A builder of small combat robots wants to enter the 150 g class, but doesn't yet know whether ordinary model-shop parts can drive, steer and power a robot of that size. He needs a two-wheeled wedge robot to find out. It drives up to an opponent, gets its wedge underneath and pushes. It has no weapon. It is a trial robot, so it needn't meet the class limits on mass and size, though he wants to know how far off it is.

It runs indoors on a dry, level wooden arena floor. It must obey the two-channel 40 MHz AM transmitter that he already owns, and run on the 4.8 V that his radio gear and charger are made for. Afterwards the drive, radio and battery go into the next robot, so they must come out undamaged, with nothing more than a screwdriver. He carries it in a small tool case, which sets the size limits.

Only one will be built, from his own pocket.

| Target | Value |
|---|---|
| Number | 1 a year |
| Length, width, height | at most 120, 140, 60 mm |
| Mass, ready to run | at most 185 g |
| Speed on the level | at least 0.09 m/s |
| Push against a fixed object | at least 0.9 N |
| Opponent resting on the wedge | 1.5 N |
| Lowest edge to get under | 1 mm above the floor |
| Supply | 4.8 V nominal |
| Driving time on one charge | 0.5 h |
| Working parts | removable undamaged, screwdriver only |
| Cost of parts, without transmitter | about £60 |

The designer's answer:

**What the wheels have to do**

The robot may weigh 185 g, and I aim nearer 165 g, or 1.62 N. With foam tyres on wood I assume a friction of 0.7, so grip limits the push to about 1 N. That is 0.5 N per wheel. Torque will not be the difficulty. Weight on the tyres will be, and so will keeping the wedge on the floor.

**Drive: two servos that turn without end**

Small gearmotors would each need a speed controller, a mount and a shaft coupling. A standard hobby servo that turns endlessly holds motor, gears, bearings and controller in one case and plugs straight into the receiver. For one robot at £60 the servo wins.

It turns at 42 rpm, so 0.09 m/s needs a wheel of at least 41 mm. I take 50.8 mm: π × 50.8 × 42 / 60 = 112 mm/s.

Each wheel needs 0.5 N × 25.4 mm = 13 N mm. The servo gives about 280 N mm at stall on the battery's sagging voltage, and about 90 N mm continuously. The tyres slip long before it stalls.

The wheel's middle overhangs the collar round the servo's output by 14 mm. With an opponent high on the wedge it carries about 1 N, which bends the output by only 14 N mm, so I add no outer bearing.

**Laying out the servos**

Stacked one above the other, the servos would make a narrower robot, but their shafts would sit 20 mm apart in height. Laid base to base they are 72 mm across with both shafts in line. The robot is then 123 mm over the tyres, which the width limit allows.

The output sits 10 mm from one end of the case, so the bulk can lie ahead of the axle or behind it. Ahead, with battery and receiver in front of the servos, the centre of mass lies about 22 mm ahead of the axle and the lip takes a quarter of the weight. The push drops to about 0.7 × 1.2 N = 0.84 N, which is too little. I put the bulk behind.

**Keeping the lip down**

Servos behind the axle try to lift the wedge, so battery and receiver must go in front. Placed in line, they would add some 33 mm and break the length limit. I stack them, battery below and receiver on top.

Taking moments about the axle in g mm: (84 × 10 − 29 × 30 − 19.5 × 31 − 7 × 35) / 165 ≈ −5 mm. The centre of mass is 5 mm ahead, and the lip carries 1.62 × 5 / 67 = 0.12 N. But the motors lie at the servos' rear, so their true balance must be measured before release. With the battery on top of the servos the sum turns positive and the lip would rise.

**A lip that gets under 1 mm**

The body leans 11.8° forward until the lip touches the floor as a skid. One card folded back on itself is simplest, but 1 mm card wraps round a fold with at least its own thickness as radius. The foremost point would then lie about 1 mm up, level with the edge it must get under.

So base and ramp are separate cards. Each is cut by laser and sanded to a 19° bevel that leaves a 0.3 mm edge. They are glued over 2.15 × 86 mm, and two strips of paper tape 0.1 mm thick wrap the lip. Its foremost point lies 0.4 mm above the floor, and the ramp rises at 31°.

The ramp's top edge rests on the shoulder of the front battery cell, so it is a beam held at both ends. An opponent in the middle gives 1.5 × 25.5 / 4 = 9.6 N mm. Across the 76 mm left beside the oval hole, that is 9.6 / (76 × 1² / 6) = 0.8 MPa, which is light work for card that bears 10 MPa or more.

With the opponent at the ramp's top edge, the lip carries about 1.14 N and bends the base by at most 1.14 × 29.5 = 34 N mm, at the front of the battery's tape. Even on the base's narrowest width, 51 mm, that would be only 34 / (51 × 1² / 6) = 4 MPa. Neither sum has the steady pull of the band that holds the ramp down. I must measure and add it, and let out the band's knot if it is too much.

**Holding it together so that it comes apart**

Screws through the servo lugs would need brackets. Glue would spoil the servos. Postal rubber bands do neither. Two cross over the servo pair and hook behind its lugs, and one more on each side ties servo to card.

A fifth band draws the ramp down onto the battery. It pulls back on the ramp and forward on the base. The ramp therefore has a hook on each ear, and the base widens ahead of the band. A small clip of 0.8 mm stainless spring wire behind the band stops it riding over each hook.

Battery and receiver sit on peelable double-sided tape.

**Wheels that take torque**

A stock model-aircraft wheel has a plain bore and nothing to drive it by. I make two hub halves in PA12, sintered from powder. That needs no tooling for four pieces and can form the snap that joins them. The inner half is screwed to the servo's round horn. One M3 × 22 screw through the outer half clamps everything to the shaft.

The tyre is about 30 cm³. In solid rubber that is some 33 g a wheel, and the pair would break the mass limit. Firm closed-cell foam, turned from a slug, is a fraction of that. The hub squeezes it by 0.6 mm and contact glue carries the torque: 280 N mm / (1100 mm² × 10.5 mm) = 0.024 MPa.

**Supply and wiring**

Four AAAA NiMH cells give 4.8 V and 300 mAh. Driving should take about 0.3 A, so half an hour uses 150 mAh.

Cells, fuse and leads come to about 0.55 ohm and a stalled servo to 6 ohm. With both stalled, 4.8 / (0.55 + 3) = 1.35 A flows and 4.05 V remains, only just above the 4 V that the receiver needs. Once the cells give less than 4 × 3.55 / 3 = 4.73 V it falls below that, so I must find a receiver that works on less, and test it on a run-down battery. A self-resetting 0.7 A fuse inside the battery guards the lead.

The servo leads fold into the gap between the servos and the battery stack, then rise to their sockets. The aerial lies coiled inside the wedge. No cable crosses a moving joint.

**Putting it together**

1. Glue and snap each hub through its tyre, then screw on the horn.
2. Stick the battery to the base. Glue the ramp on, resting on the battery, and tape the lip.
3. Lay the servos on the card and wind on the bands. Fit the clips.
4. Stick the receiver on the battery and tuck the coiled aerial into the wedge from the side.
5. Push on the wheels and drive the centre screws. Plug in the leads, battery last.

To change the battery, unplug it, peel off the receiver and ease the servo leads aside. Then peel the battery off its tape from the rear and draw it back from under the ramp's edge.

**Check against the brief**

| Target | Verdict |
|---|---|
| Number | met: no piece needs tooling |
| Size | met: 106 × 123 × 50.8 mm |
| Mass | met: 165 g |
| Speed | met: 112 × 4.6 / 4.8 = 107 mm/s on the 4.6 V left in driving |
| Push | to be tested: about 1 N at the assumed friction |
| 1.5 N on the wedge | not shown yet: where the battery backs the ramp, the opponent alone gives 0.8 MPa in the ramp, at most 4 MPa in the base, but the band's pull must be added; to be tested at the outer corners, which overhang the battery |
| Getting under 1 mm | lip met at 0.4 mm; lifting an opponent to be tested |
| Supply | met: 4.8 V nominal, but too low for this receiver when both servos stall on a part-used battery; the charger's current must be checked against the 300 mAh cells |
| Transmitter | to be tested: the receiver is two-channel 40 MHz AM, and its crystal must match the transmitter's channel |
| Driving time | to be tested: 150 of 300 mAh at the estimated current |
| Removable parts | missed: bands, peelable tape, plugs and screws let them out, but a jammed servo can burn out first; wear on the servos to be tested |
| Cost | not costed, so the parts must be priced before I order; served by servos with built-in controllers, card, rubber bands and untooled hubs |

Weak spots:

- It is 15 g over the class, and 106 mm long and 123 mm wide against the class's 4-inch (102 mm) cube. The next robot needs smaller drives.
- The lip is light. The weight holds it down with only 1.62 × 5 = 8 N mm, so a 0.9 N push met more than 9 mm up lifts it. So does a climb steeper than about 12°. The robot then sits back on its tail. This stays open: 15 g of lead in the wedge, 50 mm ahead of the axle, would about double that height, but isn't in the model yet.
- The battery plug is the only switch.
- Coiling the aerial costs radio range, which has to be tried. If too little is left, the aerial must be led out of the wedge.

One more weak spot I don't accept: a jammed servo draws only 4.8 / (0.55 + 6) = 0.73 A, too near the fuse's 0.7 A to be sure of opening it, and until the driver lets go of the stick 0.73² × 6 = 3.2 W heats its closed plastic case, enough to ruin the motor and perhaps burn a hand. Before I release the robot for building, each servo must get a cut-out of its own that opens when it stalls. It has to carry the 0.15 A or so that one servo takes in driving, yet open at the 1.35 / 2 = 0.67 A that each takes when both stall, and at less on a run-down battery. Its own resistance lowers that current further and slows the wheels, which have only 0.02 m/s to spare. So I must first measure what a servo draws in starting, driving and pushing, then choose the rating, and find the cut-out a place in the lead that leaves the servo whole. The model doesn't have these cut-outs yet.

design.py (build123d, millimetres) builds the pieces and their assembly, and ends with product, the parts list, where each made piece names the folder of its shop programs. Its other words: bodies: what moves as one, the first standing still; joins: how the copies of a body hold; joints: a tree, each at 0 in the pose drawn; rolls: how it runs on the floor; cables: drawn only; order: each copy with the way it comes from, and how far; show: about six seconds of the product at work; along: threaded on before the wire is fixed; in_place: wound, tied or threaded where it sits; yearly: how many are made in a year; spec: the ratings, loads, sizes and flows of such a product; drives: what moves each axis.

FILE: design.py
"""First form: a two-wheeled wedge robot, built to try out the parts for the 150 g class.

Two bought servos lie base to base on a card with a wedge at its front, and rubber bands tie them to it.
The body's frame has its origin in the middle of the axle, +x to the rear and z square to the card.
A drive's frame has its origin on the servo's base, z along the output shaft and +x to the rear."""
from math import asin, atan2, cos, degrees, hypot, pi, radians, sin, sqrt, tan

from build123d import *


# ---- Servo: standard size, lug holes 4.3 on 48 x 10
SERVO_L, SERVO_W, SERVO_H = 40, 20, 36
SERVO_FRONT = -10  # the front face, from the output's axis
SERVO_REAR, SERVO_MID = SERVO_FRONT + SERVO_L, SERVO_FRONT + SERVO_L / 2
CASE_R, SEAM_W, SEAM_DEPTH = 1, 0.3, 0.2
LOW_SEAM, HIGH_SEAM = 3.7, 24.5
SLOPE_X, SLOPE_Z = 21, 30.5  # the top cover falls away over the motor
LUG_L, LUG_W, LUG_T, LUG_Z, LUG_CORNER = 54.5, 18, 2.5, 26, 1.5
LUG_HOLE, LUG_PITCH = 4.3, (48, 10)
COLLAR_D, COLLAR_Z, RIDGE_L, RIDGE_W, RIDGE_Z = 13, 38, 20, 8, 37.6
SCREW_INSET, CASE_SCREW_SEAT = 2.2, 1.6  # the heads of the case screws lie in the base's corners
SCREW_GRID = (SERVO_L - 2 * SCREW_INSET, SERVO_W - 2 * SCREW_INSET)
HEAD_D, HEAD_H, HEAD_SEAT_D = 3.2, 1.3, 3.6  # of all small screws
GROMMET_L, LEAD_GROMMET, AERIAL_GROMMET = 0.8, (6.2, 3.8), (3.4, 3.2)
PLAY, LEAD_IN = 0.3, 0.3  # play: where a printed face passes another piece

# ---- Servo output and round horn: the standard servo spline, 5.9 with 25 teeth and an M3 screw
SPLINE_D, SPLINE_ROOT_D, SPLINE_TEETH, SPLINE_L, SPLINE_PLAY = 5.9, 5.4, 25, 3.3, 0.04
OUTPUT_Z, OUTPUT_END, OUTPUT_PLAY, OUTPUT_TAP_L = 35, 41.8, 0.1, 5.5
CENTRE_SCREW_D, CENTRE_PITCH, CENTRE_SCREW_L, CENTRE_HEAD = 3, 0.5, 22, (5.6, 2.4)
HORN_D, HORN_T, HORN_HUB_D, HORN_L, HORN_FLOOR, HORN_RECESS_D = 19, 1.6, 9, 5.7, 1, 6.5
HORN_Z = OUTPUT_END - SPLINE_L
HORN_SCREW_R, HORN_SCREWS, HORN_TURN = 7.3, 4, 3  # turn: in teeth of the spline

# ---- Wheel
TYRE_D, TYRE_W, TYRE_SHOULDER, TYRE_Y = 50.8, 19, 4, 52
TYRE_SQUEEZE, TYRE_DISH_R = 0.6, 17
RIM_D, RIM_W, RIM_Z, RIM_T = 26, 1.5, 8.3, 1.3
DISH_D, DISH_Z = 19.4, 5.3
BARREL_D, BARREL_Z = 19, 3.5
BOSS_D, BOSS_Z, BOSS_SEAT_D, BOSS_SEAT_Z, HUB_BORE = 10, 9.5, 6.2, 7.1, 3.4
SNAP_R, SNAP_T, SNAP_BARB, SNAP_Z, SNAP_ROOM_Z, SNAP_SLIT, POST_R = 4.6, 0.8, 0.7, -2, 4.1, 3, 2.8
HORN_SEAT_D, HORN_SEAT_Z = 18.4, TYRE_Y - HORN_Z - HORN_L  # the inner hub's face for the horn
SMALL_SCREW_D, SMALL_SCREW_L, SMALL_SCREW_HOLE, SMALL_SCREW_PILOT = 1.6, 6, 1.8, 1.3
AXLE_H = TYRE_D / 2

# ---- Card: s runs up the ramp from the lip; edges are lists of (x or s, y)
CARD_T, CARD_Z, LIP_X, RAMP_ANGLE = 1, -SERVO_W / 2, -71, 19
CARD_UNDER = CARD_Z - CARD_T
LAND = 0.3
BEVEL_L = (CARD_T - LAND) / tan(radians(RAMP_ANGLE))
BASE_FRONT = LIP_X + (CARD_T - LAND) / sin(radians(RAMP_ANGLE)) + LAND / tan(radians(RAMP_ANGLE))
WEDGE_HALF, WAIST_HALF, DECK_HALF = 43, 35.3, 33.3
TONGUE_HALF = 25.5  # the card runs on under the servos
WEDGE_BAND_X, WEDGE_BAND_S, WEDGE_BAND_SAG, WEDGE_BAND_W = -32, 22.5, 4, 4.4
BASE_EDGE = [(BASE_FRONT, WEDGE_HALF), (-41.5, WEDGE_HALF), (WEDGE_BAND_X - 1, WAIST_HALF), (-27.2, WAIST_HALF), (-26, DECK_HALF), (-17.5, DECK_HALF), (-14, TONGUE_HALF), (SERVO_REAR, TONGUE_HALF)]
RAMP_L, EAR_S = 25.5, 29.5
HOOK_S, HOOK_HALF = WEDGE_BAND_S + WEDGE_BAND_W + 0.1, WAIST_HALF + 1.5  # the band pulls against a hook on each ear
RAMP_EDGE = [(0, WEDGE_HALF), (19.5, WEDGE_HALF), (WEDGE_BAND_S, WAIST_HALF), (HOOK_S, WAIST_HALF), (HOOK_S, HOOK_HALF), (EAR_S, HOOK_HALF), (EAR_S, 30), (RAMP_L, 26)]
OVAL_AT, OVAL_ANGLE, OVAL_L, OVAL_W = (16, 9), 72, 11, 5
NOTCH_S, NOTCH_Y, NOTCH_D = 24, -17.5, 10.5  # a round notch in the ramp's top edge, under the band
TAPE_Y, TAPE_L, TAPE_W, FILM_T = 24, 28, 4.5, 0.1
TAPE_UNDER = 10  # the tape wraps the lip and covers the glued seam
CLIP_D, CLIP_LEG, CLIP_S, CLIP_Y, CLIP_GRIP = 0.8, 9, HOOK_S + 0.8, 30.5, 0.3  # grip: the legs close by so much more than the card
CLIP_R, CLIP_EYE_L, CLIP_NECK, CLIP_CHAMFER = 2 * CLIP_D, 2 * CLIP_D, 20, 0.2  # an eye as wide as spring wire needs, necked down to the jaws
CLIP_HALF = (CARD_T + CLIP_D - CLIP_GRIP) / 2
CLIP_NECK_L = (CLIP_R - CLIP_HALF - 2 * CLIP_R * (1 - cos(radians(CLIP_NECK)))) / sin(radians(CLIP_NECK))
CLIP_JAW_L = CLIP_LEG - CLIP_EYE_L - CLIP_NECK_L * cos(radians(CLIP_NECK)) - 2 * CLIP_R * sin(radians(CLIP_NECK))
SKID_X, SKID_Z = LIP_X - FILM_T * tan(radians(45 - RAMP_ANGLE / 2)), CARD_UNDER - FILM_T
PITCH = degrees(asin(AXLE_H / hypot(SKID_X, SKID_Z)) - atan2(-SKID_Z, -SKID_X))  # the taped lip lies on the floor

# ---- Rubber bands, as stretched
BAND_T, BAND_END_W, BAND_R = 0.8, 3.2, 1
LOWER_WIDTHS, UPPER_WIDTHS = (3.8, 4.6, 6.4), (4, 5.4, 5.8)  # at the quarters, from the front
SIDE_BAND_W, SIDE_BAND_FRONT_Y, SIDE_BAND_REAR_Y, SIDE_BAND_RISE_X = 3, 33, 23.2, 17
KNOT_Y, KNOT_L, KNOT_W, KNOT_H = 11, 6, 2.4, 1.8
CROSS_ANGLE, CROWN_TOP, CROWN_FOOT = 54, 5, 22
CROSS_REACH = (SERVO_L / 2 + BAND_END_W / 2 * sin(radians(CROSS_ANGLE))) / cos(radians(CROSS_ANGLE))
STICKER_D, STICKER_AT = 10, (12.6, -14)

# ---- Battery: four AAAA cells, 8.3 x 42.5, side by side in a sleeve; under the receiver, where they keep the lip down
CELLS, CELL_D, BATTERY_SKIN, BATTERY_W = 4, 8.3, 0.15, 44
BATTERY_L, BATTERY_H, TAG_PITCH = CELLS * CELL_D + 2 * BATTERY_SKIN, CELL_D + 2 * BATTERY_SKIN, (CELLS - 1) * CELL_D
TAG_SIZE, SLEEVE_D, SLEEVE_L = (1.5, 2, 0.4), 2.3, 3.5  # the solder tags
PAD_T, PAD_SIZE = 0.2, (22, 36)  # double-sided tape under and over the battery

# ---- Receiver
RX_L, RX_W, RX_R, RX_X, RX_Y = 33, 45, 1.5, -31, -3
RX_H, RX_SEAM = 11, 5.5
RX_Z = CARD_Z + BATTERY_H + 2 * PAD_T
LABEL_SIZE, LABEL_AT, LABEL_SINK, WINDOW_PLAY = (20, 33), (3.5, -4.5), 0.2, 0.4
SOCKET_XS, SOCKET_Y = (-3.3, 1.7, 6.7), 17  # battery, left, right
SOCKET_Z, PIN_PITCH, PIN_W, PIN_L = 2.4, 2.54, 0.64, 6
PLUG_SIZE, PLUG_KEY = (2.7, 7.8, 14), 0.8  # standard keyed servo plugs
PLUG_TOP = SOCKET_Z + PLUG_SIZE[2]
CRYSTAL_AT, CRYSTAL_SIZE, CRYSTAL_LABEL, CRYSTAL_Z = (-12, 1.2), (6.4, 12, 11), (5.2, 9.8), 4.5
CRYSTAL_PITCH, CRYSTAL_PIN_D, CRYSTAL_PIN_L = 3.75, 0.35, 3  # a UM-1 can, 7.8 x 3.1 x 8, in its holder
AERIAL_X, AERIAL_D = -4, 0.9
HANK_X, HANK_HALF, HANK_R, HANK_TURNS = -55.5, 30, 7, 4  # the aerial's coil inside the wedge
GRIP_FIT = 0.02  # the spring contacts of plugs and crystal close by so much more than their pins
CORE_D, CORE_PITCH, CORE_BEND = 1, 1.1, 3

UP = (Align.CENTER, Align.CENTER, Align.MIN)
DOWN = (Align.CENTER, Align.CENTER, Align.MAX)


# ---------------------------------------------------------------- shared shapes
def polar(radius, angle):
    return radius * cos(angle), radius * sin(angle)


def spline_face(play=0):
    """The servo spline's section, with a tooth on +x."""
    step = 2 * pi / SPLINE_TEETH
    tooth = [(SPLINE_ROOT_D, -0.4), (SPLINE_D, -0.1), (SPLINE_D, 0.1), (SPLINE_ROOT_D, 0.4)]
    with BuildSketch() as face:
        Polygon(*[polar((d + play) / 2, (k + share) * step) for k in range(SPLINE_TEETH) for d, share in tooth], align=None)
    return face.sketch


def seam(length, width, corner):
    """The line where two shells of a case meet."""
    with BuildSketch() as ring:
        Rectangle(length + 1, width + 1)
        RectangleRounded(length - 2 * SEAM_DEPTH, width - 2 * SEAM_DEPTH, corner - SEAM_DEPTH, mode=Mode.SUBTRACT)
    return ring.sketch


def grommet(size, cores, d):
    """It stands on z = 0 and grips the cores where they leave a case."""
    with BuildPart() as collar:
        with BuildSketch():
            RectangleRounded(*size, 1)
            with GridLocations(CORE_PITCH, 0, cores, 1):
                Circle(d / 2, mode=Mode.SUBTRACT)
        extrude(amount=GROMMET_L)
    return collar.part


def screw_head(d, height):
    with BuildPart() as head:
        Cylinder(d / 2, height, align=UP)
        fillet(head.edges().group_by(Axis.Z)[-1], height / 2)
        with Locations((0, 0, height)), PolarLocations(0, 2, angular_range=180):  # cross recess
            Box(0.6 * d, 0.14 * d, 0.6 * height, align=DOWN, mode=Mode.SUBTRACT)
    return head.part


def ramp_plane():
    """The ramp's upper face: x runs up it from the lip."""
    along, out = Vector(cos(radians(RAMP_ANGLE)), 0, sin(radians(RAMP_ANGLE))), Vector(-sin(radians(RAMP_ANGLE)), 0, cos(radians(RAMP_ANGLE)))
    return Plane(Vector(LIP_X, 0, CARD_UNDER) + out * LAND, along, out)


def on_ramp(s, height):
    """x and z of a point that lies s up the ramp, that high over it."""
    point = ramp_plane().from_local_coords((s, 0, height))
    return point.X, point.Z


def both_sides(edge):
    """A card's corners, from its one edge."""
    return [(x, -y) for x, y in edge] + edge[::-1]


def battery_x():
    """The battery's middle: the ramp's top edge bears on the shoulder of the front cell."""
    x, z = on_ramp(RAMP_L, -CARD_T)
    return x + sqrt((BATTERY_H / 2) ** 2 - (z - CARD_Z - PAD_T - BATTERY_H / 2) ** 2) + TAG_PITCH / 2


# ---------------------------------------------------------------- servo and screws
def make_servo_case():
    """Motor, gears and board are inside it, as sold."""
    with BuildPart() as case:
        with BuildSketch(Plane.XZ):
            Polygon((SERVO_FRONT, 0), (SERVO_REAR, 0), (SERVO_REAR, SLOPE_Z), (SLOPE_X, SERVO_H), (SERVO_FRONT, SERVO_H), align=None)
        extrude(amount=SERVO_W / 2, both=True)
        fillet(case.edges().filter_by(lambda edge: edge.center().Z > CASE_R), CASE_R)
        chamfer(case.edges().group_by(Axis.Z)[0], LEAD_IN)
        for z in (LOW_SEAM, HIGH_SEAM):
            extrude(Pos(SERVO_MID, 0, z) * seam(SERVO_L, SERVO_W, CASE_R), amount=SEAM_W / 2, both=True, mode=Mode.SUBTRACT)
        with BuildSketch(Plane.XY.offset(LUG_Z)), Locations((SERVO_MID, 0)):
            RectangleRounded(LUG_L, LUG_W, LUG_CORNER)
            with GridLocations(*LUG_PITCH, 2, 2):
                Circle(LUG_HOLE / 2, mode=Mode.SUBTRACT)
        extrude(amount=LUG_T)
        with BuildSketch(Plane.XY.offset(SLOPE_Z)):  # the ridge over the gear pins
            SlotCenterPoint((RIDGE_L / 2, 0), (RIDGE_L, 0), RIDGE_W)
        extrude(amount=RIDGE_Z - SLOPE_Z)
        with Locations((0, 0, SLOPE_Z)):
            Cylinder(COLLAR_D / 2, COLLAR_Z - SLOPE_Z, align=UP)
        chamfer(case.edges().group_by(Axis.Z)[-1], LEAD_IN)
        with Locations((0, 0, COLLAR_Z)):
            Hole((SPLINE_D + OUTPUT_PLAY) / 2, COLLAR_Z - OUTPUT_Z + OUTPUT_PLAY)
        with BuildSketch(), Locations((SERVO_MID, 0)), GridLocations(SERVO_L, SERVO_W, 2, 2):
            RectangleRounded(2 * SCREW_INSET + HEAD_SEAT_D, 2 * SCREW_INSET + HEAD_SEAT_D, HEAD_SEAT_D / 2)
        extrude(amount=CASE_SCREW_SEAT, mode=Mode.SUBTRACT)
        with Locations((SERVO_MID, 0, CASE_SCREW_SEAT)), GridLocations(*SCREW_GRID, 2, 2):
            add(screw_head(HEAD_D, HEAD_H), rotation=(180, 0, 0))
        with Locations(Plane((SERVO_FRONT, 0, LOW_SEAM), (0, 1, 0), (-1, 0, 0))):
            Box(*LEAD_GROMMET, 2 * SEAM_DEPTH, align=DOWN)
            add(grommet(LEAD_GROMMET, 3, CORE_D))
    return case.part


def make_servo_output():
    """It has no stop, and turns without end."""
    with BuildPart() as output:
        Cylinder(SPLINE_D / 2, HORN_Z - OUTPUT_Z - LEAD_IN, align=UP)
        extrude(spline_face(), amount=OUTPUT_END - OUTPUT_Z, dir=(0, 0, 1))
        with Locations((0, 0, OUTPUT_END - OUTPUT_Z)):
            Hole(CENTRE_SCREW_D / 2, OUTPUT_TAP_L)
    return output.part


def make_horn():
    with BuildPart() as horn:
        Cylinder(HORN_HUB_D / 2, HORN_L, align=UP)
        chamfer(horn.edges().group_by(Axis.Z)[0], 0.5)
        with Locations((0, 0, HORN_L)):
            Cylinder(HORN_D / 2, HORN_T, align=DOWN)
            CounterBoreHole(HUB_BORE / 2, HORN_RECESS_D / 2, HORN_L - SPLINE_L - HORN_FLOOR)
            with PolarLocations(HORN_SCREW_R, HORN_SCREWS):
                Hole(SMALL_SCREW_HOLE / 2)
        extrude(spline_face(SPLINE_PLAY), amount=SPLINE_L, dir=(0, 0, 1), mode=Mode.SUBTRACT)
        Cone(SPLINE_D / 2 + LEAD_IN, SPLINE_D / 2 + LEAD_IN - 1, 1, align=UP, mode=Mode.SUBTRACT)
    return horn.part


def pan_screw(d, length, head_d, head_h):
    with BuildPart() as screw:
        Cylinder(d / 2, length, align=DOWN)
        chamfer(screw.edges().group_by(Axis.Z)[0], d / 8)
        add(screw_head(head_d, head_h))
    return screw.part


def make_small_screw():
    return pan_screw(SMALL_SCREW_D, SMALL_SCREW_L, HEAD_D, HEAD_H)


def make_centre_screw():
    return pan_screw(CENTRE_SCREW_D, CENTRE_SCREW_L, *CENTRE_HEAD)  # ISO 7045


# ---------------------------------------------------------------- wheel
def tyre_side():
    """Radius and height of the tyre's corners, from the bore out: the hub squeezes it."""
    return [(BARREL_D / 2 - TYRE_SQUEEZE, BARREL_Z), (RIM_D / 2, RIM_Z - RIM_T + TYRE_SQUEEZE), (RIM_D / 2 + 1, RIM_Z + 0.3), (TYRE_DISH_R, TYRE_W / 2), (TYRE_D / 2, TYRE_W / 2)]


def make_tyre():
    with BuildPart() as tyre:
        with BuildSketch(Plane.XZ) as section:
            Polygon(*[(r, -z) for r, z in tyre_side()], *tyre_side()[::-1], align=None)
            fillet(section.vertices().group_by(Axis.X)[-1], TYRE_SHOULDER)
        revolve()
    return tyre.part


def hub_half():
    """A dished flange on half the barrel, from the wheel's middle plane out."""
    with BuildPart() as half:
        with BuildSketch(Plane.XZ) as section:
            Polygon((0, 0), (BARREL_D / 2, 0), (BARREL_D / 2, BARREL_Z), (RIM_D / 2, RIM_Z - RIM_T), (RIM_D / 2, RIM_Z), (RIM_D / 2 - RIM_W, RIM_Z), (DISH_D / 2, DISH_Z), (0, DISH_Z), align=None)
            fillet(section.vertices().group_by(Axis.Y)[-1], 0.6)
        revolve()
        chamfer(half.edges().group_by(Axis.Z)[0], 0.5)
    return half.part


def make_inner_hub():
    with BuildPart() as hub:
        add(hub_half())
        with Locations((0, 0, DISH_Z)):
            Cylinder(HORN_SEAT_D / 2, HORN_SEAT_Z - DISH_Z, align=UP)
            Cylinder(HORN_RECESS_D / 2 - 0.15, TYRE_Y - OUTPUT_END - HORN_FLOOR - DISH_Z, align=UP)  # the pilot centres in the horn and clamps it to the shaft's end
        chamfer(hub.edges().group_by(Axis.Z)[-1], LEAD_IN)
        mouth, room = SNAP_R + PLAY, SNAP_R + SNAP_BARB + 0.4
        with BuildSketch(Plane.XZ):  # the socket of the snap
            Polygon((POST_R, 0), (mouth + 0.5, 0), (mouth, 0.5), (mouth, -SNAP_Z), (room, -SNAP_Z), (room, SNAP_ROOM_Z), (POST_R, SNAP_ROOM_Z), align=None)
        revolve(mode=Mode.SUBTRACT)
        Hole(HUB_BORE / 2)
        with Locations((0, 0, HORN_SEAT_Z)), PolarLocations(HORN_SCREW_R, HORN_SCREWS):
            Cylinder(SMALL_SCREW_PILOT / 2, HORN_SEAT_Z, align=DOWN, mode=Mode.SUBTRACT)
    return hub.part


def make_outer_hub():
    with BuildPart() as hub:
        add(hub_half())
        with Locations((0, 0, DISH_Z)):
            Cylinder(BOSS_D / 2, BOSS_Z - DISH_Z, align=UP)
        fillet(hub.edges().group_by(Axis.Z)[-1], 0.8)
        with BuildSketch():
            Circle(SNAP_R + 0.9)
            Circle(POST_R, mode=Mode.SUBTRACT)
        extrude(amount=SNAP_ROOM_Z, mode=Mode.SUBTRACT)
        tip, catch = PLAY - SNAP_ROOM_Z, SNAP_Z - PLAY
        with BuildPart():  # four barbed fingers
            with BuildSketch(Plane.XZ):
                Polygon((SNAP_R - SNAP_T, SNAP_ROOM_Z), (SNAP_R - SNAP_T, tip), (SNAP_R - 0.1, tip), (SNAP_R + SNAP_BARB, catch - 0.3), (SNAP_R + SNAP_BARB, catch), (SNAP_R, catch), (SNAP_R, SNAP_ROOM_Z), align=None)
            revolve()
            with PolarLocations(0, 2, angular_range=180):
                Box(RIM_D, SNAP_SLIT, RIM_D, mode=Mode.SUBTRACT)
        with Locations((0, 0, BOSS_Z)):
            CounterBoreHole(HUB_BORE / 2, BOSS_SEAT_D / 2, BOSS_Z - BOSS_SEAT_Z)
    return hub.part


# ---------------------------------------------------------------- card and bands
def make_chassis():
    with BuildPart() as card:
        with BuildSketch(Plane.XY.offset(CARD_Z)):
            Polygon(*both_sides(BASE_EDGE), align=None)
        extrude(amount=-CARD_T)
        with BuildSketch(Plane.XZ):  # the bevel on which the ramp is glued
            Polygon((BASE_FRONT, CARD_UNDER + LAND), (BASE_FRONT + BEVEL_L, CARD_Z), (BASE_FRONT, CARD_Z), align=None)
        extrude(amount=WEDGE_HALF, both=True, mode=Mode.SUBTRACT)
    return card.part


def make_ramp():
    """It runs out past the base to the floor."""
    with BuildPart() as card:
        with BuildSketch():
            Polygon(*both_sides(RAMP_EDGE), align=None)
            with Locations(OVAL_AT):
                SlotOverall(OVAL_L, OVAL_W, rotation=OVAL_ANGLE, mode=Mode.SUBTRACT)
            with Locations((NOTCH_S + NOTCH_D / 2, NOTCH_Y)):
                SlotCenterToCenter(NOTCH_D, NOTCH_D, mode=Mode.SUBTRACT)
        extrude(amount=-CARD_T)
        with BuildSketch(Plane.XZ):  # the lip's bevel, flush with the base's underside
            Polygon((0, -CARD_T), (BEVEL_L, -CARD_T), (0, -LAND), align=None)
        extrude(amount=WEDGE_HALF, both=True, mode=Mode.SUBTRACT)
    return card.part


def make_lip_tape():
    end = LIP_X + TAPE_UNDER
    with BuildPart() as tape:
        with BuildSketch(Plane.XZ):
            Polygon(on_ramp(TAPE_W, FILM_T), on_ramp(-FILM_T, FILM_T), (SKID_X, SKID_Z), (end, SKID_Z), (end, CARD_UNDER), (LIP_X, CARD_UNDER), on_ramp(0, 0), on_ramp(TAPE_W, 0), align=None)
        extrude(amount=TAPE_L / 2, both=True)
    return tape.part


def make_white_lip_tape():
    """The same strip, in white."""
    return make_lip_tape()


def band_section(corners):
    """A band seen from its edge, drawn tight round these corners."""
    with BuildSketch(Plane.XZ) as loop:
        with BuildSketch(mode=Mode.PRIVATE) as inside:
            Polygon(*corners, align=None)
            fillet(inside.vertices(), BAND_R)
        offset(inside.sketch, BAND_T)
        add(inside.sketch, mode=Mode.SUBTRACT)
    return loop.sketch


def cross_band(widths, crown):
    """It runs from a front lug to the other servo's rear lug, and back under the card; crown lifts it over the other one."""
    top, bottom = SERVO_W / 2, CARD_UNDER
    hump = [(x, rise) for x, rise in ((-CROWN_FOOT, 0), (-CROWN_TOP, crown), (CROWN_TOP, crown), (CROWN_FOOT, 0)) if crown]
    corners = [(-CROSS_REACH, bottom), *[(x, bottom - rise) for x, rise in hump], (CROSS_REACH, bottom), (CROSS_REACH, top), *[(-x, top + rise) for x, rise in hump], (-CROSS_REACH, top)]
    with BuildPart() as band:
        extrude(band_section(corners), amount=max(widths), both=True)
        with BuildSketch():
            with BuildLine():
                edge = [((CROSS_REACH + 1) * (k / 2 - 1), w / 2) for k, w in enumerate((BAND_END_W, *widths, BAND_END_W))]
                Spline(*edge, tangents=((1, 0), (1, 0)))
                Spline(*[(x, -y) for x, y in edge], tangents=((1, 0), (1, 0)))
                for x, y in (edge[0], edge[-1]):
                    Line((x, y), (x, -y))
            make_face()
        extrude(amount=SERVO_W, both=True, mode=Mode.INTERSECT)
    return band.part


def make_lower_cross_band():
    return cross_band(LOWER_WIDTHS, 0)


def make_upper_cross_band():
    return cross_band(UPPER_WIDTHS, BAND_T)


def make_right_side_band():
    top, bottom = SERVO_W / 2 + BAND_T, CARD_UNDER - BAND_T  # over the cross bands
    corners = [(SERVO_FRONT, CARD_Z), (SIDE_BAND_RISE_X, bottom), (SERVO_REAR, bottom), (SERVO_REAR, top), (SIDE_BAND_RISE_X, top), (SERVO_FRONT, SERVO_W / 2)]
    with BuildPart() as band:
        extrude(band_section(corners), amount=SERVO_H, both=True)
        with BuildSketch(), Locations((SERVO_MID, (SIDE_BAND_FRONT_Y + SIDE_BAND_REAR_Y) / 2)):
            Rectangle(2 * SERVO_L, SIDE_BAND_W, rotation=degrees(atan2(SIDE_BAND_REAR_Y - SIDE_BAND_FRONT_Y, SERVO_L)))
        extrude(amount=SERVO_W, both=True, mode=Mode.INTERSECT)
    return band.part


def make_left_side_band():
    with BuildPart() as band:
        add(make_right_side_band())
        mirror(about=Plane.XZ, mode=Mode.REPLACE)
    return band.part


def make_wedge_band():
    """Shortened by a knot, it lies across the ramp and draws it down onto the battery."""
    low, high, half = WEDGE_BAND_S, WEDGE_BAND_S + WEDGE_BAND_W, WAIST_HALF + BAND_T
    under, back = CARD_UNDER, WEDGE_BAND_X + WEDGE_BAND_W
    with BuildPart() as band:
        with BuildSketch(ramp_plane()):
            with BuildLine():
                for s in (low, high):
                    Spline((s, -WAIST_HALF), (s - WEDGE_BAND_SAG, 0), (s, WAIST_HALF), tangents=((-0.15, 1), (0.15, 1)))
                for y in (-WAIST_HALF, WAIST_HALF):
                    Line((low, y), (high, y))
            make_face()
        extrude(amount=BAND_T)
        with BuildSketch(Plane.XZ.offset(WAIST_HALF), Plane.XZ.offset(-half)):
            Polygon(on_ramp(low, BAND_T), on_ramp(low, -CARD_T), (WEDGE_BAND_X, under), (WEDGE_BAND_X, under - BAND_T), (back, under - BAND_T), (back, CARD_Z), on_ramp(high, -2), on_ramp(high, BAND_T), align=None)
        extrude(amount=BAND_T)
        with Locations((WEDGE_BAND_X + WEDGE_BAND_W / 2, 0, under)):
            Box(WEDGE_BAND_W, 2 * WAIST_HALF, BAND_T, align=DOWN)
        with BuildPart() as knot:  # the knot's two turns
            with BuildSketch(ramp_plane().offset(BAND_T / 2)), Locations((low + WEDGE_BAND_W / 2 - 0.8 * WEDGE_BAND_SAG, KNOT_Y)), GridLocations(0, KNOT_W + 0.2, 1, 2):
                SlotOverall(KNOT_L, KNOT_W)
            extrude(amount=KNOT_H)
            fillet(knot.edges().group_by(Axis(ramp_plane().origin, ramp_plane().z_dir))[-1], 0.9)
    return band.part


def make_band_clip():
    """A hairpin that grips an ear of the ramp, so that the band can't ride over the hook."""
    with BuildPart() as clip:
        with BuildLine() as path:
            run = Line((0, -CLIP_HALF), (CLIP_JAW_L, -CLIP_HALF))
            for angle, length in ((-CLIP_NECK, CLIP_NECK_L), (CLIP_NECK, CLIP_EYE_L), (180, CLIP_EYE_L), (CLIP_NECK, CLIP_NECK_L), (-CLIP_NECK, CLIP_JAW_L)):
                bend = JernArc(run @ 1, run % 1, CLIP_R, angle)
                run = PolarLine(bend @ 1, length, direction=bend % 1)
        with BuildSketch(Plane.YZ), Locations((-CLIP_HALF, 0)):
            Circle(CLIP_D / 2)
        sweep(path=path.line)
        chamfer(clip.edges().group_by(Axis.X)[0], CLIP_CHAMFER)  # the tips lead the card in
    return clip.part


def film(size, corner, thickness):
    with BuildPart() as patch:
        with BuildSketch():
            RectangleRounded(*size, corner)
        extrude(amount=thickness)
    return patch.part


def make_servo_sticker():
    with BuildPart() as sticker:
        Cylinder(STICKER_D / 2, FILM_T, align=UP)
    return sticker.part


def make_receiver_label():
    return film(LABEL_SIZE, 1.5, FILM_T)


def make_crystal_label():
    return film(CRYSTAL_LABEL, 0.4, FILM_T)


def make_tape_pad():
    return film(PAD_SIZE, 1, PAD_T)


# ---------------------------------------------------------------- battery and receiver
def make_battery():
    with BuildPart() as battery:
        with BuildSketch(Plane.XZ), Locations((0, BATTERY_H / 2)):
            SlotOverall(BATTERY_L, BATTERY_H)
        extrude(amount=BATTERY_W / 2, both=True)
        fillet(battery.edges().filter_by(Plane.XZ), 0.5)
        with Locations((0, (BATTERY_W + TAG_SIZE[1]) / 2, BATTERY_H / 2)), GridLocations(TAG_PITCH, 0, 2, 1):
            Box(*TAG_SIZE)
    return battery.part


def make_tag_sleeve():
    """Shrunk over a tag and the wire that is soldered to it."""
    with BuildPart() as sleeve:
        Cylinder(SLEEVE_D / 2, SLEEVE_L, align=UP)
        Box(TAG_SIZE[0], TAG_SIZE[2], TAG_SIZE[1], align=UP, mode=Mode.SUBTRACT)
        Cylinder(CORE_D / 2, SLEEVE_L, align=UP, mode=Mode.SUBTRACT)
    return sleeve.part


def make_receiver():
    """Its board is inside it, as sold."""
    with BuildPart() as case:
        with BuildSketch():
            RectangleRounded(RX_L, RX_W, RX_R)
        extrude(amount=RX_H)
        fillet(case.edges().filter_by(Plane.XY), 0.6)
        extrude(Pos(0, 0, RX_SEAM) * seam(RX_L, RX_W, RX_R), amount=SEAM_W / 2, both=True, mode=Mode.SUBTRACT)
        with BuildSketch(Plane.XY.offset(RX_H)), Locations(LABEL_AT):
            RectangleRounded(*[size + WINDOW_PLAY for size in LABEL_SIZE], 1.7)
        extrude(amount=-LABEL_SINK, mode=Mode.SUBTRACT)
        sockets = [(x, SOCKET_Y) for x in SOCKET_XS]
        with BuildSketch(Plane.XY.offset(SOCKET_Z)), Locations(*sockets):  # keyed wells for the plugs
            Rectangle(PLUG_SIZE[0] + WINDOW_PLAY, PLUG_SIZE[1] + WINDOW_PLAY)
            with Locations((PLUG_SIZE[0] / 2, PIN_PITCH)):
                Rectangle(2 * PLUG_KEY + WINDOW_PLAY, 1 + WINDOW_PLAY)
        extrude(amount=RX_H, mode=Mode.SUBTRACT)
        with BuildSketch(Plane.XY.offset(SOCKET_Z)), Locations(*sockets), GridLocations(0, PIN_PITCH, 1, 3):
            Rectangle(PIN_W, PIN_W)
        extrude(amount=PIN_L)
        with BuildSketch(Plane.XY.offset(CRYSTAL_Z)), Locations(CRYSTAL_AT):
            RectangleRounded(*[size + WINDOW_PLAY for size in CRYSTAL_SIZE[:2]], 1)
        extrude(amount=RX_H, mode=Mode.SUBTRACT)
        with Locations((*CRYSTAL_AT, CRYSTAL_Z)), GridLocations(0, CRYSTAL_PITCH, 1, 2):
            Cylinder((CRYSTAL_PIN_D - GRIP_FIT) / 2, CRYSTAL_PIN_L + 0.5, align=DOWN, mode=Mode.SUBTRACT)
        with Locations(Plane((AERIAL_X, -RX_W / 2, RX_SEAM), (1, 0, 0), (0, -1, 0))):
            Box(*AERIAL_GROMMET, 2 * SEAM_DEPTH, align=DOWN)
            add(grommet(AERIAL_GROMMET, 1, AERIAL_D))
    return case.part


def make_plug():
    with BuildPart() as plug:
        Box(*PLUG_SIZE, align=UP)
        chamfer(plug.edges().group_by(Axis.Z)[0], LEAD_IN)
        with Locations((PLUG_SIZE[0] / 2, PIN_PITCH, 1)):
            Box(2 * PLUG_KEY, 1, PLUG_SIZE[2] - 1, align=UP)
        with GridLocations(0, PIN_PITCH, 1, 3):
            Box(PIN_W - GRIP_FIT, PIN_W - GRIP_FIT, PIN_L + 0.5, align=UP, mode=Mode.SUBTRACT)
            with Locations((0, 0, PLUG_SIZE[2])):
                Box(1.6, 1.6, 2, align=DOWN, mode=Mode.SUBTRACT)
    return plug.part


def make_crystal():
    with BuildPart() as crystal:
        with BuildSketch():
            RectangleRounded(*CRYSTAL_SIZE[:2], 0.8)
        extrude(amount=CRYSTAL_SIZE[2])
        chamfer(crystal.edges().filter_by(Plane.XY), LEAD_IN)
        with GridLocations(0, CRYSTAL_PITCH, 1, 2):
            Cylinder(CRYSTAL_PIN_D / 2, CRYSTAL_PIN_L, align=DOWN)
    return crystal.part


# ---------------------------------------------------------------- places
BODY = Pos(0, 0, AXLE_H) * Rot(0, -PITCH, 0)
DRIVES = [BODY * Rot(90, 0, 0), BODY * Rot(-90, 0, 0)]  # left, right
WHEELS = [drive * Pos(0, 0, TYRE_Y) * Rot(0, 0, way * HORN_TURN * 360 / SPLINE_TEETH) for drive, way in zip(DRIVES, (1, -1))]
RECEIVER = BODY * Pos(RX_X, RX_Y, RX_Z)
BATTERY = BODY * Pos(battery_x(), RX_Y, CARD_Z + PAD_T)
RAMP = BODY * ramp_plane().location
FLIP = Rot(180, 0, 0)


if __name__ == "__main__":
    case, output, horn, small_screw, centre_screw = make_servo_case(), make_servo_output(), make_horn(), make_small_screw(), make_centre_screw()
    tyre, inner_hub, outer_hub = make_tyre(), make_inner_hub(), make_outer_hub()
    clip, pad, sleeve, plug = make_band_clip(), make_tape_pad(), make_tag_sleeve(), make_plug()
    assembly = Compound(children=[
        BODY * make_chassis(),  # Chassis-1
        RAMP * make_ramp(),  # Ramp-1
        BODY * Pos(0, -TAPE_Y, 0) * make_lip_tape(),  # Lip tape-1
        BODY * Pos(0, TAPE_Y, 0) * make_white_lip_tape(),  # White lip tape-1
        *[drive * case for drive in DRIVES],  # Servo case
        *[drive * Pos(0, 0, OUTPUT_Z) * output for drive in DRIVES],  # Servo output
        *[wheel * tyre for wheel in WHEELS],  # Tyre
        *[wheel * FLIP * inner_hub for wheel in WHEELS],  # Inner hub
        *[wheel * outer_hub for wheel in WHEELS],  # Outer hub
        *[wheel * Pos(0, 0, HORN_Z - TYRE_Y) * horn for wheel in WHEELS],  # Horn
        *[wheel * Pos(0, 0, -HORN_SEAT_Z - HORN_T) * place * FLIP * small_screw for wheel in WHEELS for place in PolarLocations(HORN_SCREW_R, HORN_SCREWS)],  # Small screw
        *[wheel * Pos(0, 0, BOSS_SEAT_Z) * centre_screw for wheel in WHEELS],  # Centre screw
        BODY * Pos(*STICKER_AT, SERVO_W / 2) * make_servo_sticker(),  # Servo sticker-1
        BODY * Pos(SERVO_MID, 0, 0) * Rot(0, 0, -CROSS_ANGLE) * make_lower_cross_band(),  # Lower cross band-1
        BODY * Pos(SERVO_MID, 0, 0) * Rot(0, 0, CROSS_ANGLE) * make_upper_cross_band(),  # Upper cross band-1
        BODY * make_left_side_band(),  # Left side band-1
        BODY * make_right_side_band(),  # Right side band-1
        BODY * make_wedge_band(),  # Wedge band-1
        *[RAMP * Pos(CLIP_S, side * CLIP_Y, -CARD_T / 2) * Rot(0, 0, side * 90) * Rot(90, 0, 0) * clip for side in (-1, 1)],  # Band clip
        BATTERY * make_battery(),  # Battery-1
        *[BATTERY * Pos(side * TAG_PITCH / 2, BATTERY_W / 2, BATTERY_H / 2) * Rot(-90, 0, 0) * sleeve for side in (-1, 1)],  # Tag sleeve
        *[BATTERY * Pos(0, 0, z) * pad for z in (-PAD_T, BATTERY_H)],  # Tape pad
        RECEIVER * make_receiver(),  # Receiver-1
        RECEIVER * Pos(*LABEL_AT, RX_H - LABEL_SINK) * make_receiver_label(),  # Receiver label-1
        *[RECEIVER * Pos(x, SOCKET_Y, SOCKET_Z) * plug for x in SOCKET_XS],  # Plug
        RECEIVER * Pos(*CRYSTAL_AT, CRYSTAL_Z) * make_crystal(),  # Crystal-1
        RECEIVER * Pos(*CRYSTAL_AT, CRYSTAL_Z + CRYSTAL_SIZE[2]) * make_crystal_label(),  # Crystal label-1
    ])


# ---------------------------------------------------------------- product
def point(frame, x, y, z):
    return [round(v, 3) for v in (frame * Pos(x, y, z)).position]


def way(frame, x, y, z):
    return [round(v, 5) for v in ((frame * Pos(x, y, z)).position - frame.position).normalized()]


def made(name, material, finish, **more):
    return {name: {"folder": name.lower().replace(" ", "_"), "material": material, "finish": finish, **more}}


def bought(name, what, material, finish, grams, **more):
    return {name: {"bought": what, "material": material, "finish": finish, "grams": grams, **more}}


def thread(d, pitch, length):
    """With a negative pitch it forms its own thread in the plastic."""
    return [{"male": True, "d": d, "pitch": pitch, "from": [0, 0, 0], "to": [0, 0, -length]}]


def cable(finish, *stations, d=CORE_D):
    """Each station is a frame, a point in it and the cable's way there."""
    return {"d": d, "finish": finish, "through": [["chassis", point(frame, *at), way(frame, *along)] for frame, at, along in stations]}


SIDES = [(1, "left", DRIVES[0]), (2, "right", DRIVES[1])]
BLACK, WHITE, TAN = "#1b1722 plastic", "#e4e8e2 plastic", "#aaa058 rubber"
SERVO = "hobby servo, standard size, plastic gears, turns on and on; at 4.8 V 0.32 N m, 0.8 A at stall, 42 rpm"
SPLINE_TOP = OUTPUT_END - OUTPUT_Z


def wheel_steps(n, drive):
    """Contact glue goes on both hub halves, and their snap squeezes the tyre while it sets."""
    out, down = way(drive, 0, 0, 1), way(drive, 0, 0, -1)
    return {"group": f"wheel {n}", "steps": [
        {"put": [f"Inner hub-{n}"]},
        {"put": [f"Tyre-{n}"], "from": out, "travel": 15},
        {"put": [f"Outer hub-{n}"], "from": out, "travel": 15},
        {"put": [f"Horn-{n}"], "from": down, "travel": 8},
        {"put": [f"Small screw-{4 * n - k}" for k in range(4)], "from": down, "travel": 10}]}


def servo_lead(n, drive):
    """White, red and black: out of the servo's grommet, folded into the gap ahead of the servos, and over to the plug."""
    cores, x, gap, top = [], RX_X + SOCKET_XS[n], (SERVO_FRONT + RX_X + RX_L / 2) / 2, RX_Z + PLUG_TOP
    turn_x, turn_y = SERVO_FRONT - GROMMET_L - CORE_BEND, LOW_SEAM + CORE_BEND
    for k, colour in ((1, "#f2e6b8"), (0, "#d0602a"), (-1, "#201820")):
        side, pin_y = k * CORE_PITCH, RX_Y + SOCKET_Y + k * PIN_PITCH
        stations = [(drive, (SERVO_FRONT - out, side, LOW_SEAM), (-1, 0, 0)) for out in (0, GROMMET_L)]
        if n == 1:
            run = [((turn_x, -turn_y, side), (0, -1, 0)), ((gap - side, -19, 2.5), (0, -1, 0)), ((gap - side, -23.5, 7), (0, 0, 1)), ((gap - side, -19, 12), (0, 1, 0)),
                   ((gap - side - 4 * (k > 0), 2, 12), (0, 1, 0)), ((gap - side, 22, 13), (0, 1, 0)), (((gap + x) / 2, 29 + side, 15), (-1, 0, 0.3)), ((x, 21 + side, top + 3.5 - side), (0, -1, 0.2))]
        else:
            run = [((turn_x, turn_y, -side), (0, 1, 0)), ((gap - 1, 19, 2 - side), (0, 1, 0.3)), ((-19, 25, 8 - side), (-1, 0, 1.2)), ((x, 21 + side, top + 3.5 - side), (0, -1, 0.4))]
        cores.append(cable(f"{colour} plastic", *stations, *[(BODY, *station) for station in run], (BODY, (x, pin_y, top), (0, -0.4, -1))))
    return cores


def battery_lead():
    """Red and black, from the tags up the receiver's right end, under the servos' leads, to the first plug."""
    wires = []
    for finish, side, k in (("#8a2a22 plastic", 1, 0), ("#201820 plastic", -1, -1)):
        x, tag = SOCKET_XS[0], [(BATTERY, (side * TAG_PITCH / 2, BATTERY_W / 2 + out, BATTERY_H / 2), (0, 1, 0)) for out in (TAG_SIZE[1], SLEEVE_L)]
        turn = (BATTERY, (side * (TAG_PITCH / 2 - 3.5), BATTERY_W / 2 + SLEEVE_L + 3.5, BATTERY_H / 2), (-side, 0, 0))
        run = [((x + 6 + side * 0.6, RX_W / 2 + 6.5, 1), (-0.1, -0.1, 1)), ((x + 2.5 + side * 0.6, RX_W / 2 + 2.5, PLUG_TOP - 2), (-0.3, -0.5, 1)),
               ((x + side * 0.6, SOCKET_Y + k * PIN_PITCH + 3.8, PLUG_TOP + 2.2), (-0.2, -1, 0)), ((x, SOCKET_Y + k * PIN_PITCH, PLUG_TOP), (0, -0.5, -1))]
        wires.append(cable(finish, *tag, turn, *[(RECEIVER, *station) for station in run]))
    return wires


def aerial():
    """Some 650 long: it loops out of the receiver's left end and lies coiled flat inside the wedge; its far end is open."""
    lay = CARD_Z + CORE_D / 2
    run = [((-35, -31, 0), (0, -0.3, -1)), ((-37, -33, -6), (-1, -0.1, -0.8)), ((-41, -31.5, -8.5), (-1, 0.5, -0.2)), ((-45, -29.5, lay), (-1, 0.6, 0)), ((HANK_X + HANK_R, -23, lay), (0, 1, 0))]
    for half_turn in range(2 * HANK_TURNS):
        side, r, next_r = (-1) ** half_turn, HANK_R - half_turn * CORE_D / 2, HANK_R - (half_turn + 1) * CORE_D / 2
        run += [((HANK_X + side * r, side * HANK_HALF, lay), (0, side, 0)), ((HANK_X, side * (HANK_HALF + r), lay), (-side, 0, 0)), ((HANK_X - side * next_r, side * HANK_HALF, lay), (0, -side, 0))]
    outlet = [(RECEIVER, (AERIAL_X, -RX_W / 2 - out, RX_SEAM), (0, -1, 0)) for out in (0, GROMMET_L)]
    return cable("#201820 plastic", *outlet, *[(BODY, *station) for station in run], d=AERIAL_D)


product = {
    "name": "Antweight wedge robot, first form",
    "yearly": 1,
    "pieces": {
        **made("Chassis", "card", "white card"), **made("Ramp", "card", "white card"),
        **made("Band clip", "stainless spring steel 301", "stainless steel", flexible=True),
        # A stock model-aircraft wheel has a plain bore and no seat for the horn, so its hub is printed and its tyre turned
        # The tyre is closed-cell neoprene foam of about 40 Shore C
        **made("Tyre", "foam", "#1e1a28 rubber"), **made("Inner hub", "PA12", WHITE), **made("Outer hub", "PA12", WHITE),
        **bought("Servo case", SERVO, "PA6-GF30", BLACK, 40.8),
        **bought("Servo output", SERVO, "brass", "brass", 1.2, threads=[{"male": False, "d": CENTRE_SCREW_D, "pitch": CENTRE_PITCH, "from": [0, 0, SPLINE_TOP], "to": [0, 0, SPLINE_TOP - OUTPUT_TAP_L]}]),
        **bought("Horn", f"round servo horn {HORN_D} mm for the {SPLINE_TEETH}-tooth spline", "acetal (POM)", WHITE, 0.8),
        **bought("Centre screw", f"pan head screw M{CENTRE_SCREW_D} x {CENTRE_SCREW_L} with nylon locking patch", "steel", "zinc steel", 1.3, threads=thread(CENTRE_SCREW_D, CENTRE_PITCH, CENTRE_SCREW_L)),
        **bought("Small screw", "thread-forming pan head screw for plastics 1.6 x 6", "steel", "steel", 0.15, threads=thread(SMALL_SCREW_D, -0.5, SMALL_SCREW_L)),
        **bought("Tag sleeve", "glue-lined heat-shrink sleeve 3 mm", "polyolefin", BLACK, 0.02),
        **bought("Battery", "NiMH battery with solder tags, four wound AAAA cells, 4.8 V 300 mAh, 1.5 A for short, with PTC fuse 0.7 A", "NiMH cells in a sleeve", BLACK, 29),
        **bought("Receiver", "radio control receiver module, two channels, 40 MHz AM, 4 to 6 V 10 mA, with aerial", "circuit board in an ABS case", BLACK, 17),
        **bought("Plug", "keyed servo plug 1 x 3, 2.54 mm, 3 A", "PA6", BLACK, 0.5),
        **bought("Crystal", "plug-in receiver crystal 40 MHz AM, UM-1, in its holder", "quartz in a can", BLACK, 1),
        **bought("Lower cross band", "postal rubber band No. 62, 63 x 6.4, wound first", "rubber", TAN, 0.7), **bought("Upper cross band", "postal rubber band No. 62, 63 x 6.4, wound second", "rubber", TAN, 0.7),
        **bought("Left side band", "postal rubber band No. 30, 51 x 3.2, left side", "rubber", TAN, 0.3), **bought("Right side band", "postal rubber band No. 30, 51 x 3.2, right side", "rubber", TAN, 0.3),
        **bought("Wedge band", "postal rubber band No. 62, 63 x 6.4, knotted", "rubber", TAN, 0.7),
        **bought("Lip tape", "self-adhesive parcel tape", "paper", "#aaa458 paint", 0.04), **bought("White lip tape", "self-adhesive white paper tape", "paper", "white paint", 0.04),
        **bought("Tape pad", "peelable double-sided tape 0.2 mm", "PET", "black plastic", 0.2),
        **bought("Servo sticker", "blank self-adhesive label, 10 mm round", "paper", "white paint", 0.01),
        **bought("Receiver label", "blank self-adhesive label 33 x 20", "paper", "#c4d8cc paint", 0.07),
        **bought("Crystal label", "blank self-adhesive label 10 x 5", "paper", "#b4d890 paint", 0.01),
    },
    "bodies": {"chassis": ["Chassis-1"], **{
        f"{side} wheel": [f"{piece}-{n}" for piece in ("Servo output", "Horn", "Inner hub", "Outer hub", "Tyre", "Centre screw")] + [f"Small screw-{4 * n - k}" for k in range(4)] for n, side, _ in SIDES}},
    "joins": [
        *[[f"{a}-{n}", f"{b}-{n}", how] for n in (1, 2) for a, b, how in (("Outer hub", "Inner hub", "snap"), ("Tyre", "Inner hub", "glue"), ("Tyre", "Outer hub", "glue"))],
        ["Ramp-1", "Chassis-1", "glue"], *[[tape, card, "glue"] for tape in ("Lip tape-1", "White lip tape-1") for card in ("Ramp-1", "Chassis-1")],
        # The bands aren't knotted on: they are stretched round what they hold
        *[[f"{band} cross band-1", held, "tie"] for band in ("Lower", "Upper") for held in ("Servo case-1", "Servo case-2", "Chassis-1")],
        *[[f"{side.title()} side band-1", held, "tie"] for n, side, _ in SIDES for held in (f"Servo case-{n}", "Chassis-1")],
        ["Wedge band-1", "Chassis-1", "tie"], ["Wedge band-1", "Ramp-1", "tie"], ["Band clip-1", "Ramp-1", "clamp"], ["Band clip-2", "Ramp-1", "clamp"],
        ["Tag sleeve-1", "Battery-1", "glue"], ["Tag sleeve-2", "Battery-1", "glue"],
        # The tape peels off again, to change battery or receiver
        ["Tape pad-1", "Chassis-1", "glue"], ["Tape pad-1", "Battery-1", "glue"], ["Tape pad-2", "Battery-1", "glue"], ["Tape pad-2", "Receiver-1", "glue"],
        # Plugs and crystal are gripped by spring contacts and pull out by hand
        *[[f"Plug-{n}", "Receiver-1", "press"] for n in (1, 2, 3)], ["Crystal-1", "Receiver-1", "press"],
        ["Servo sticker-1", "Servo case-1", "glue"], ["Receiver label-1", "Receiver-1", "glue"], ["Crystal label-1", "Crystal-1", "glue"],
    ],
    "joints": [{"name": f"{side} wheel", "type": "hinge", "on": "chassis", "moves": f"{side} wheel", "at": point(drive, 0, 0, SERVO_H), "axis": [0, -1, 0]} for _, side, drive in SIDES],
    # The servo's 0.32 N m at 4.8 V are 0.28 on the 4.3 V that the battery keeps while one stalls, and a third of that for good.
    "drives": [{"joint": f"{side} wheel", "by": [f"Servo case-{n}", f"Servo output-{n}"], "rated": 0.09, "peak": 0.28, "speed": 250, "brake": False} for n, side, _ in SIDES],
    # The lip is a skid; facing up a slope of more than about 12 degrees it lifts, and the robot sits back on tyres and tail
    "rolls": {"along": [-1, 0, 0], "wheels": [["left wheel", "Tyre-1"], ["right wheel", "Tyre-2"]]},
    # One rail: 4.8 V from the NiMH battery, behind 0.55 ohm (cells 4 x 0.08, fuse 0.15, leads 0.08); the cores and plugs bear 3 A.
    # Driving takes 0.3 A (1 C) at 4.6 V. Both servos stalled, 6 ohm each, take 1.35 A (4.5 C) at 4.05 V, on which receiver and servos still work.
    # Battery tags -> red and black wire -> Plug-1 -> the receiver's pin rails -> Plug-2 and Plug-3.
    # The fuse lies inside the battery, ahead of the lead; it holds 0.7 A, and opens on a short or a lasting stall of both servos.
    # Pulling Plug-1 stops everything, and the battery is charged through it: there is no other switch. Without pulses the servos stop.
    # Left motor: the driver inside Servo case-1, fed and steered by its three-core lead from Plug-2 (channel 1).
    # Right motor: the same in Servo case-2, from Plug-3 (channel 2, reversed at the transmitter). No brakes, encoders or fans.
    "cables": [*[core for n, _, drive in SIDES for core in servo_lead(n, drive)], *battery_lead(), aerial()],
    "order": [
        *[wheel_steps(n, drive) for n, _, drive in SIDES],
        {"group": "receiver", "steps": [
            {"put": ["Receiver-1"]},
            {"put": ["Receiver label-1", "Crystal-1"], "from": way(BODY, 0, 0, 1), "travel": 15},
            {"put": ["Crystal label-1"], "from": way(BODY, 0, 0, 1), "travel": 5},
            {"put": ["Tape pad-2"], "from": way(BODY, 0, 0, -1), "travel": 5}]},
        {"group": "battery", "steps": [{"put": ["Battery-1"]}, {"put": ["Tag sleeve-1", "Tag sleeve-2"], "from": [0, 1, 0], "travel": 5}, {"put": ["Tape pad-1"], "from": way(BODY, 0, 0, -1), "travel": 5}]},
        {"put": ["Chassis-1"]},
        {"put": ["@battery"], "from": way(BODY, 0, 0, 1), "travel": 15},
        {"put": ["Ramp-1"], "from": way(RAMP, 0, 0, 1), "travel": 15},  # it lies on the base's bevel and on the battery while the glue sets
        {"put": ["Lip tape-1", "White lip tape-1"], "from": way(BODY, -1, 0, -tan(radians(RAMP_ANGLE / 2))), "travel": 15},
        *[{"put": [f"Servo case-{n}", f"Servo output-{n}"], "from": way(BODY, 0, 0, 1), "travel": 30} for n in (1, 2)],
        {"put": ["Servo sticker-1"], "from": way(BODY, 0, 0, 1), "travel": 5},
        *[{"put": [f"{band} band-1"], "in_place": "wound"} for band in ("Lower cross", "Upper cross", "Left side", "Right side", "Wedge")],
        {"put": ["Band clip-1"], "from": [0, -1, 0], "travel": 15},
        {"put": ["Band clip-2"], "from": [0, 1, 0], "travel": 15},
        {"put": ["@receiver"], "from": way(BODY, 0, 0, 1), "travel": 25},
        *[step for n, _, drive in SIDES for step in ({"put": [f"@wheel {n}"], "from": way(drive, 0, 0, 1), "travel": 15}, {"put": [f"Centre screw-{n}"], "from": way(drive, 0, 0, 1), "travel": 25})],
        {"put": ["Plug-1", "Plug-2", "Plug-3"], "from": way(BODY, 0, 0, 1), "travel": 12},
    ],
    "show": [{"move": {"roll": -60}, "seconds": 1}, {"move": {"roll": 180}, "seconds": 2.5}, {"move": {"roll": 0}, "seconds": 2.5}],
    "spec": {"grams": 165, "volts": 4.8, "run_hours": 0.5, "loads": [
        *[{"joint": f"{side} wheel", "newton_metres": 0.28} for _, side, _ in SIDES],
        {"on": "Ramp-1", "newtons": 1.5, "way": [0, 0, -1], "at": point(RAMP, RAMP_L / 2, 0, 0)}]},  # stall torque, and an opponent on the ramp
}
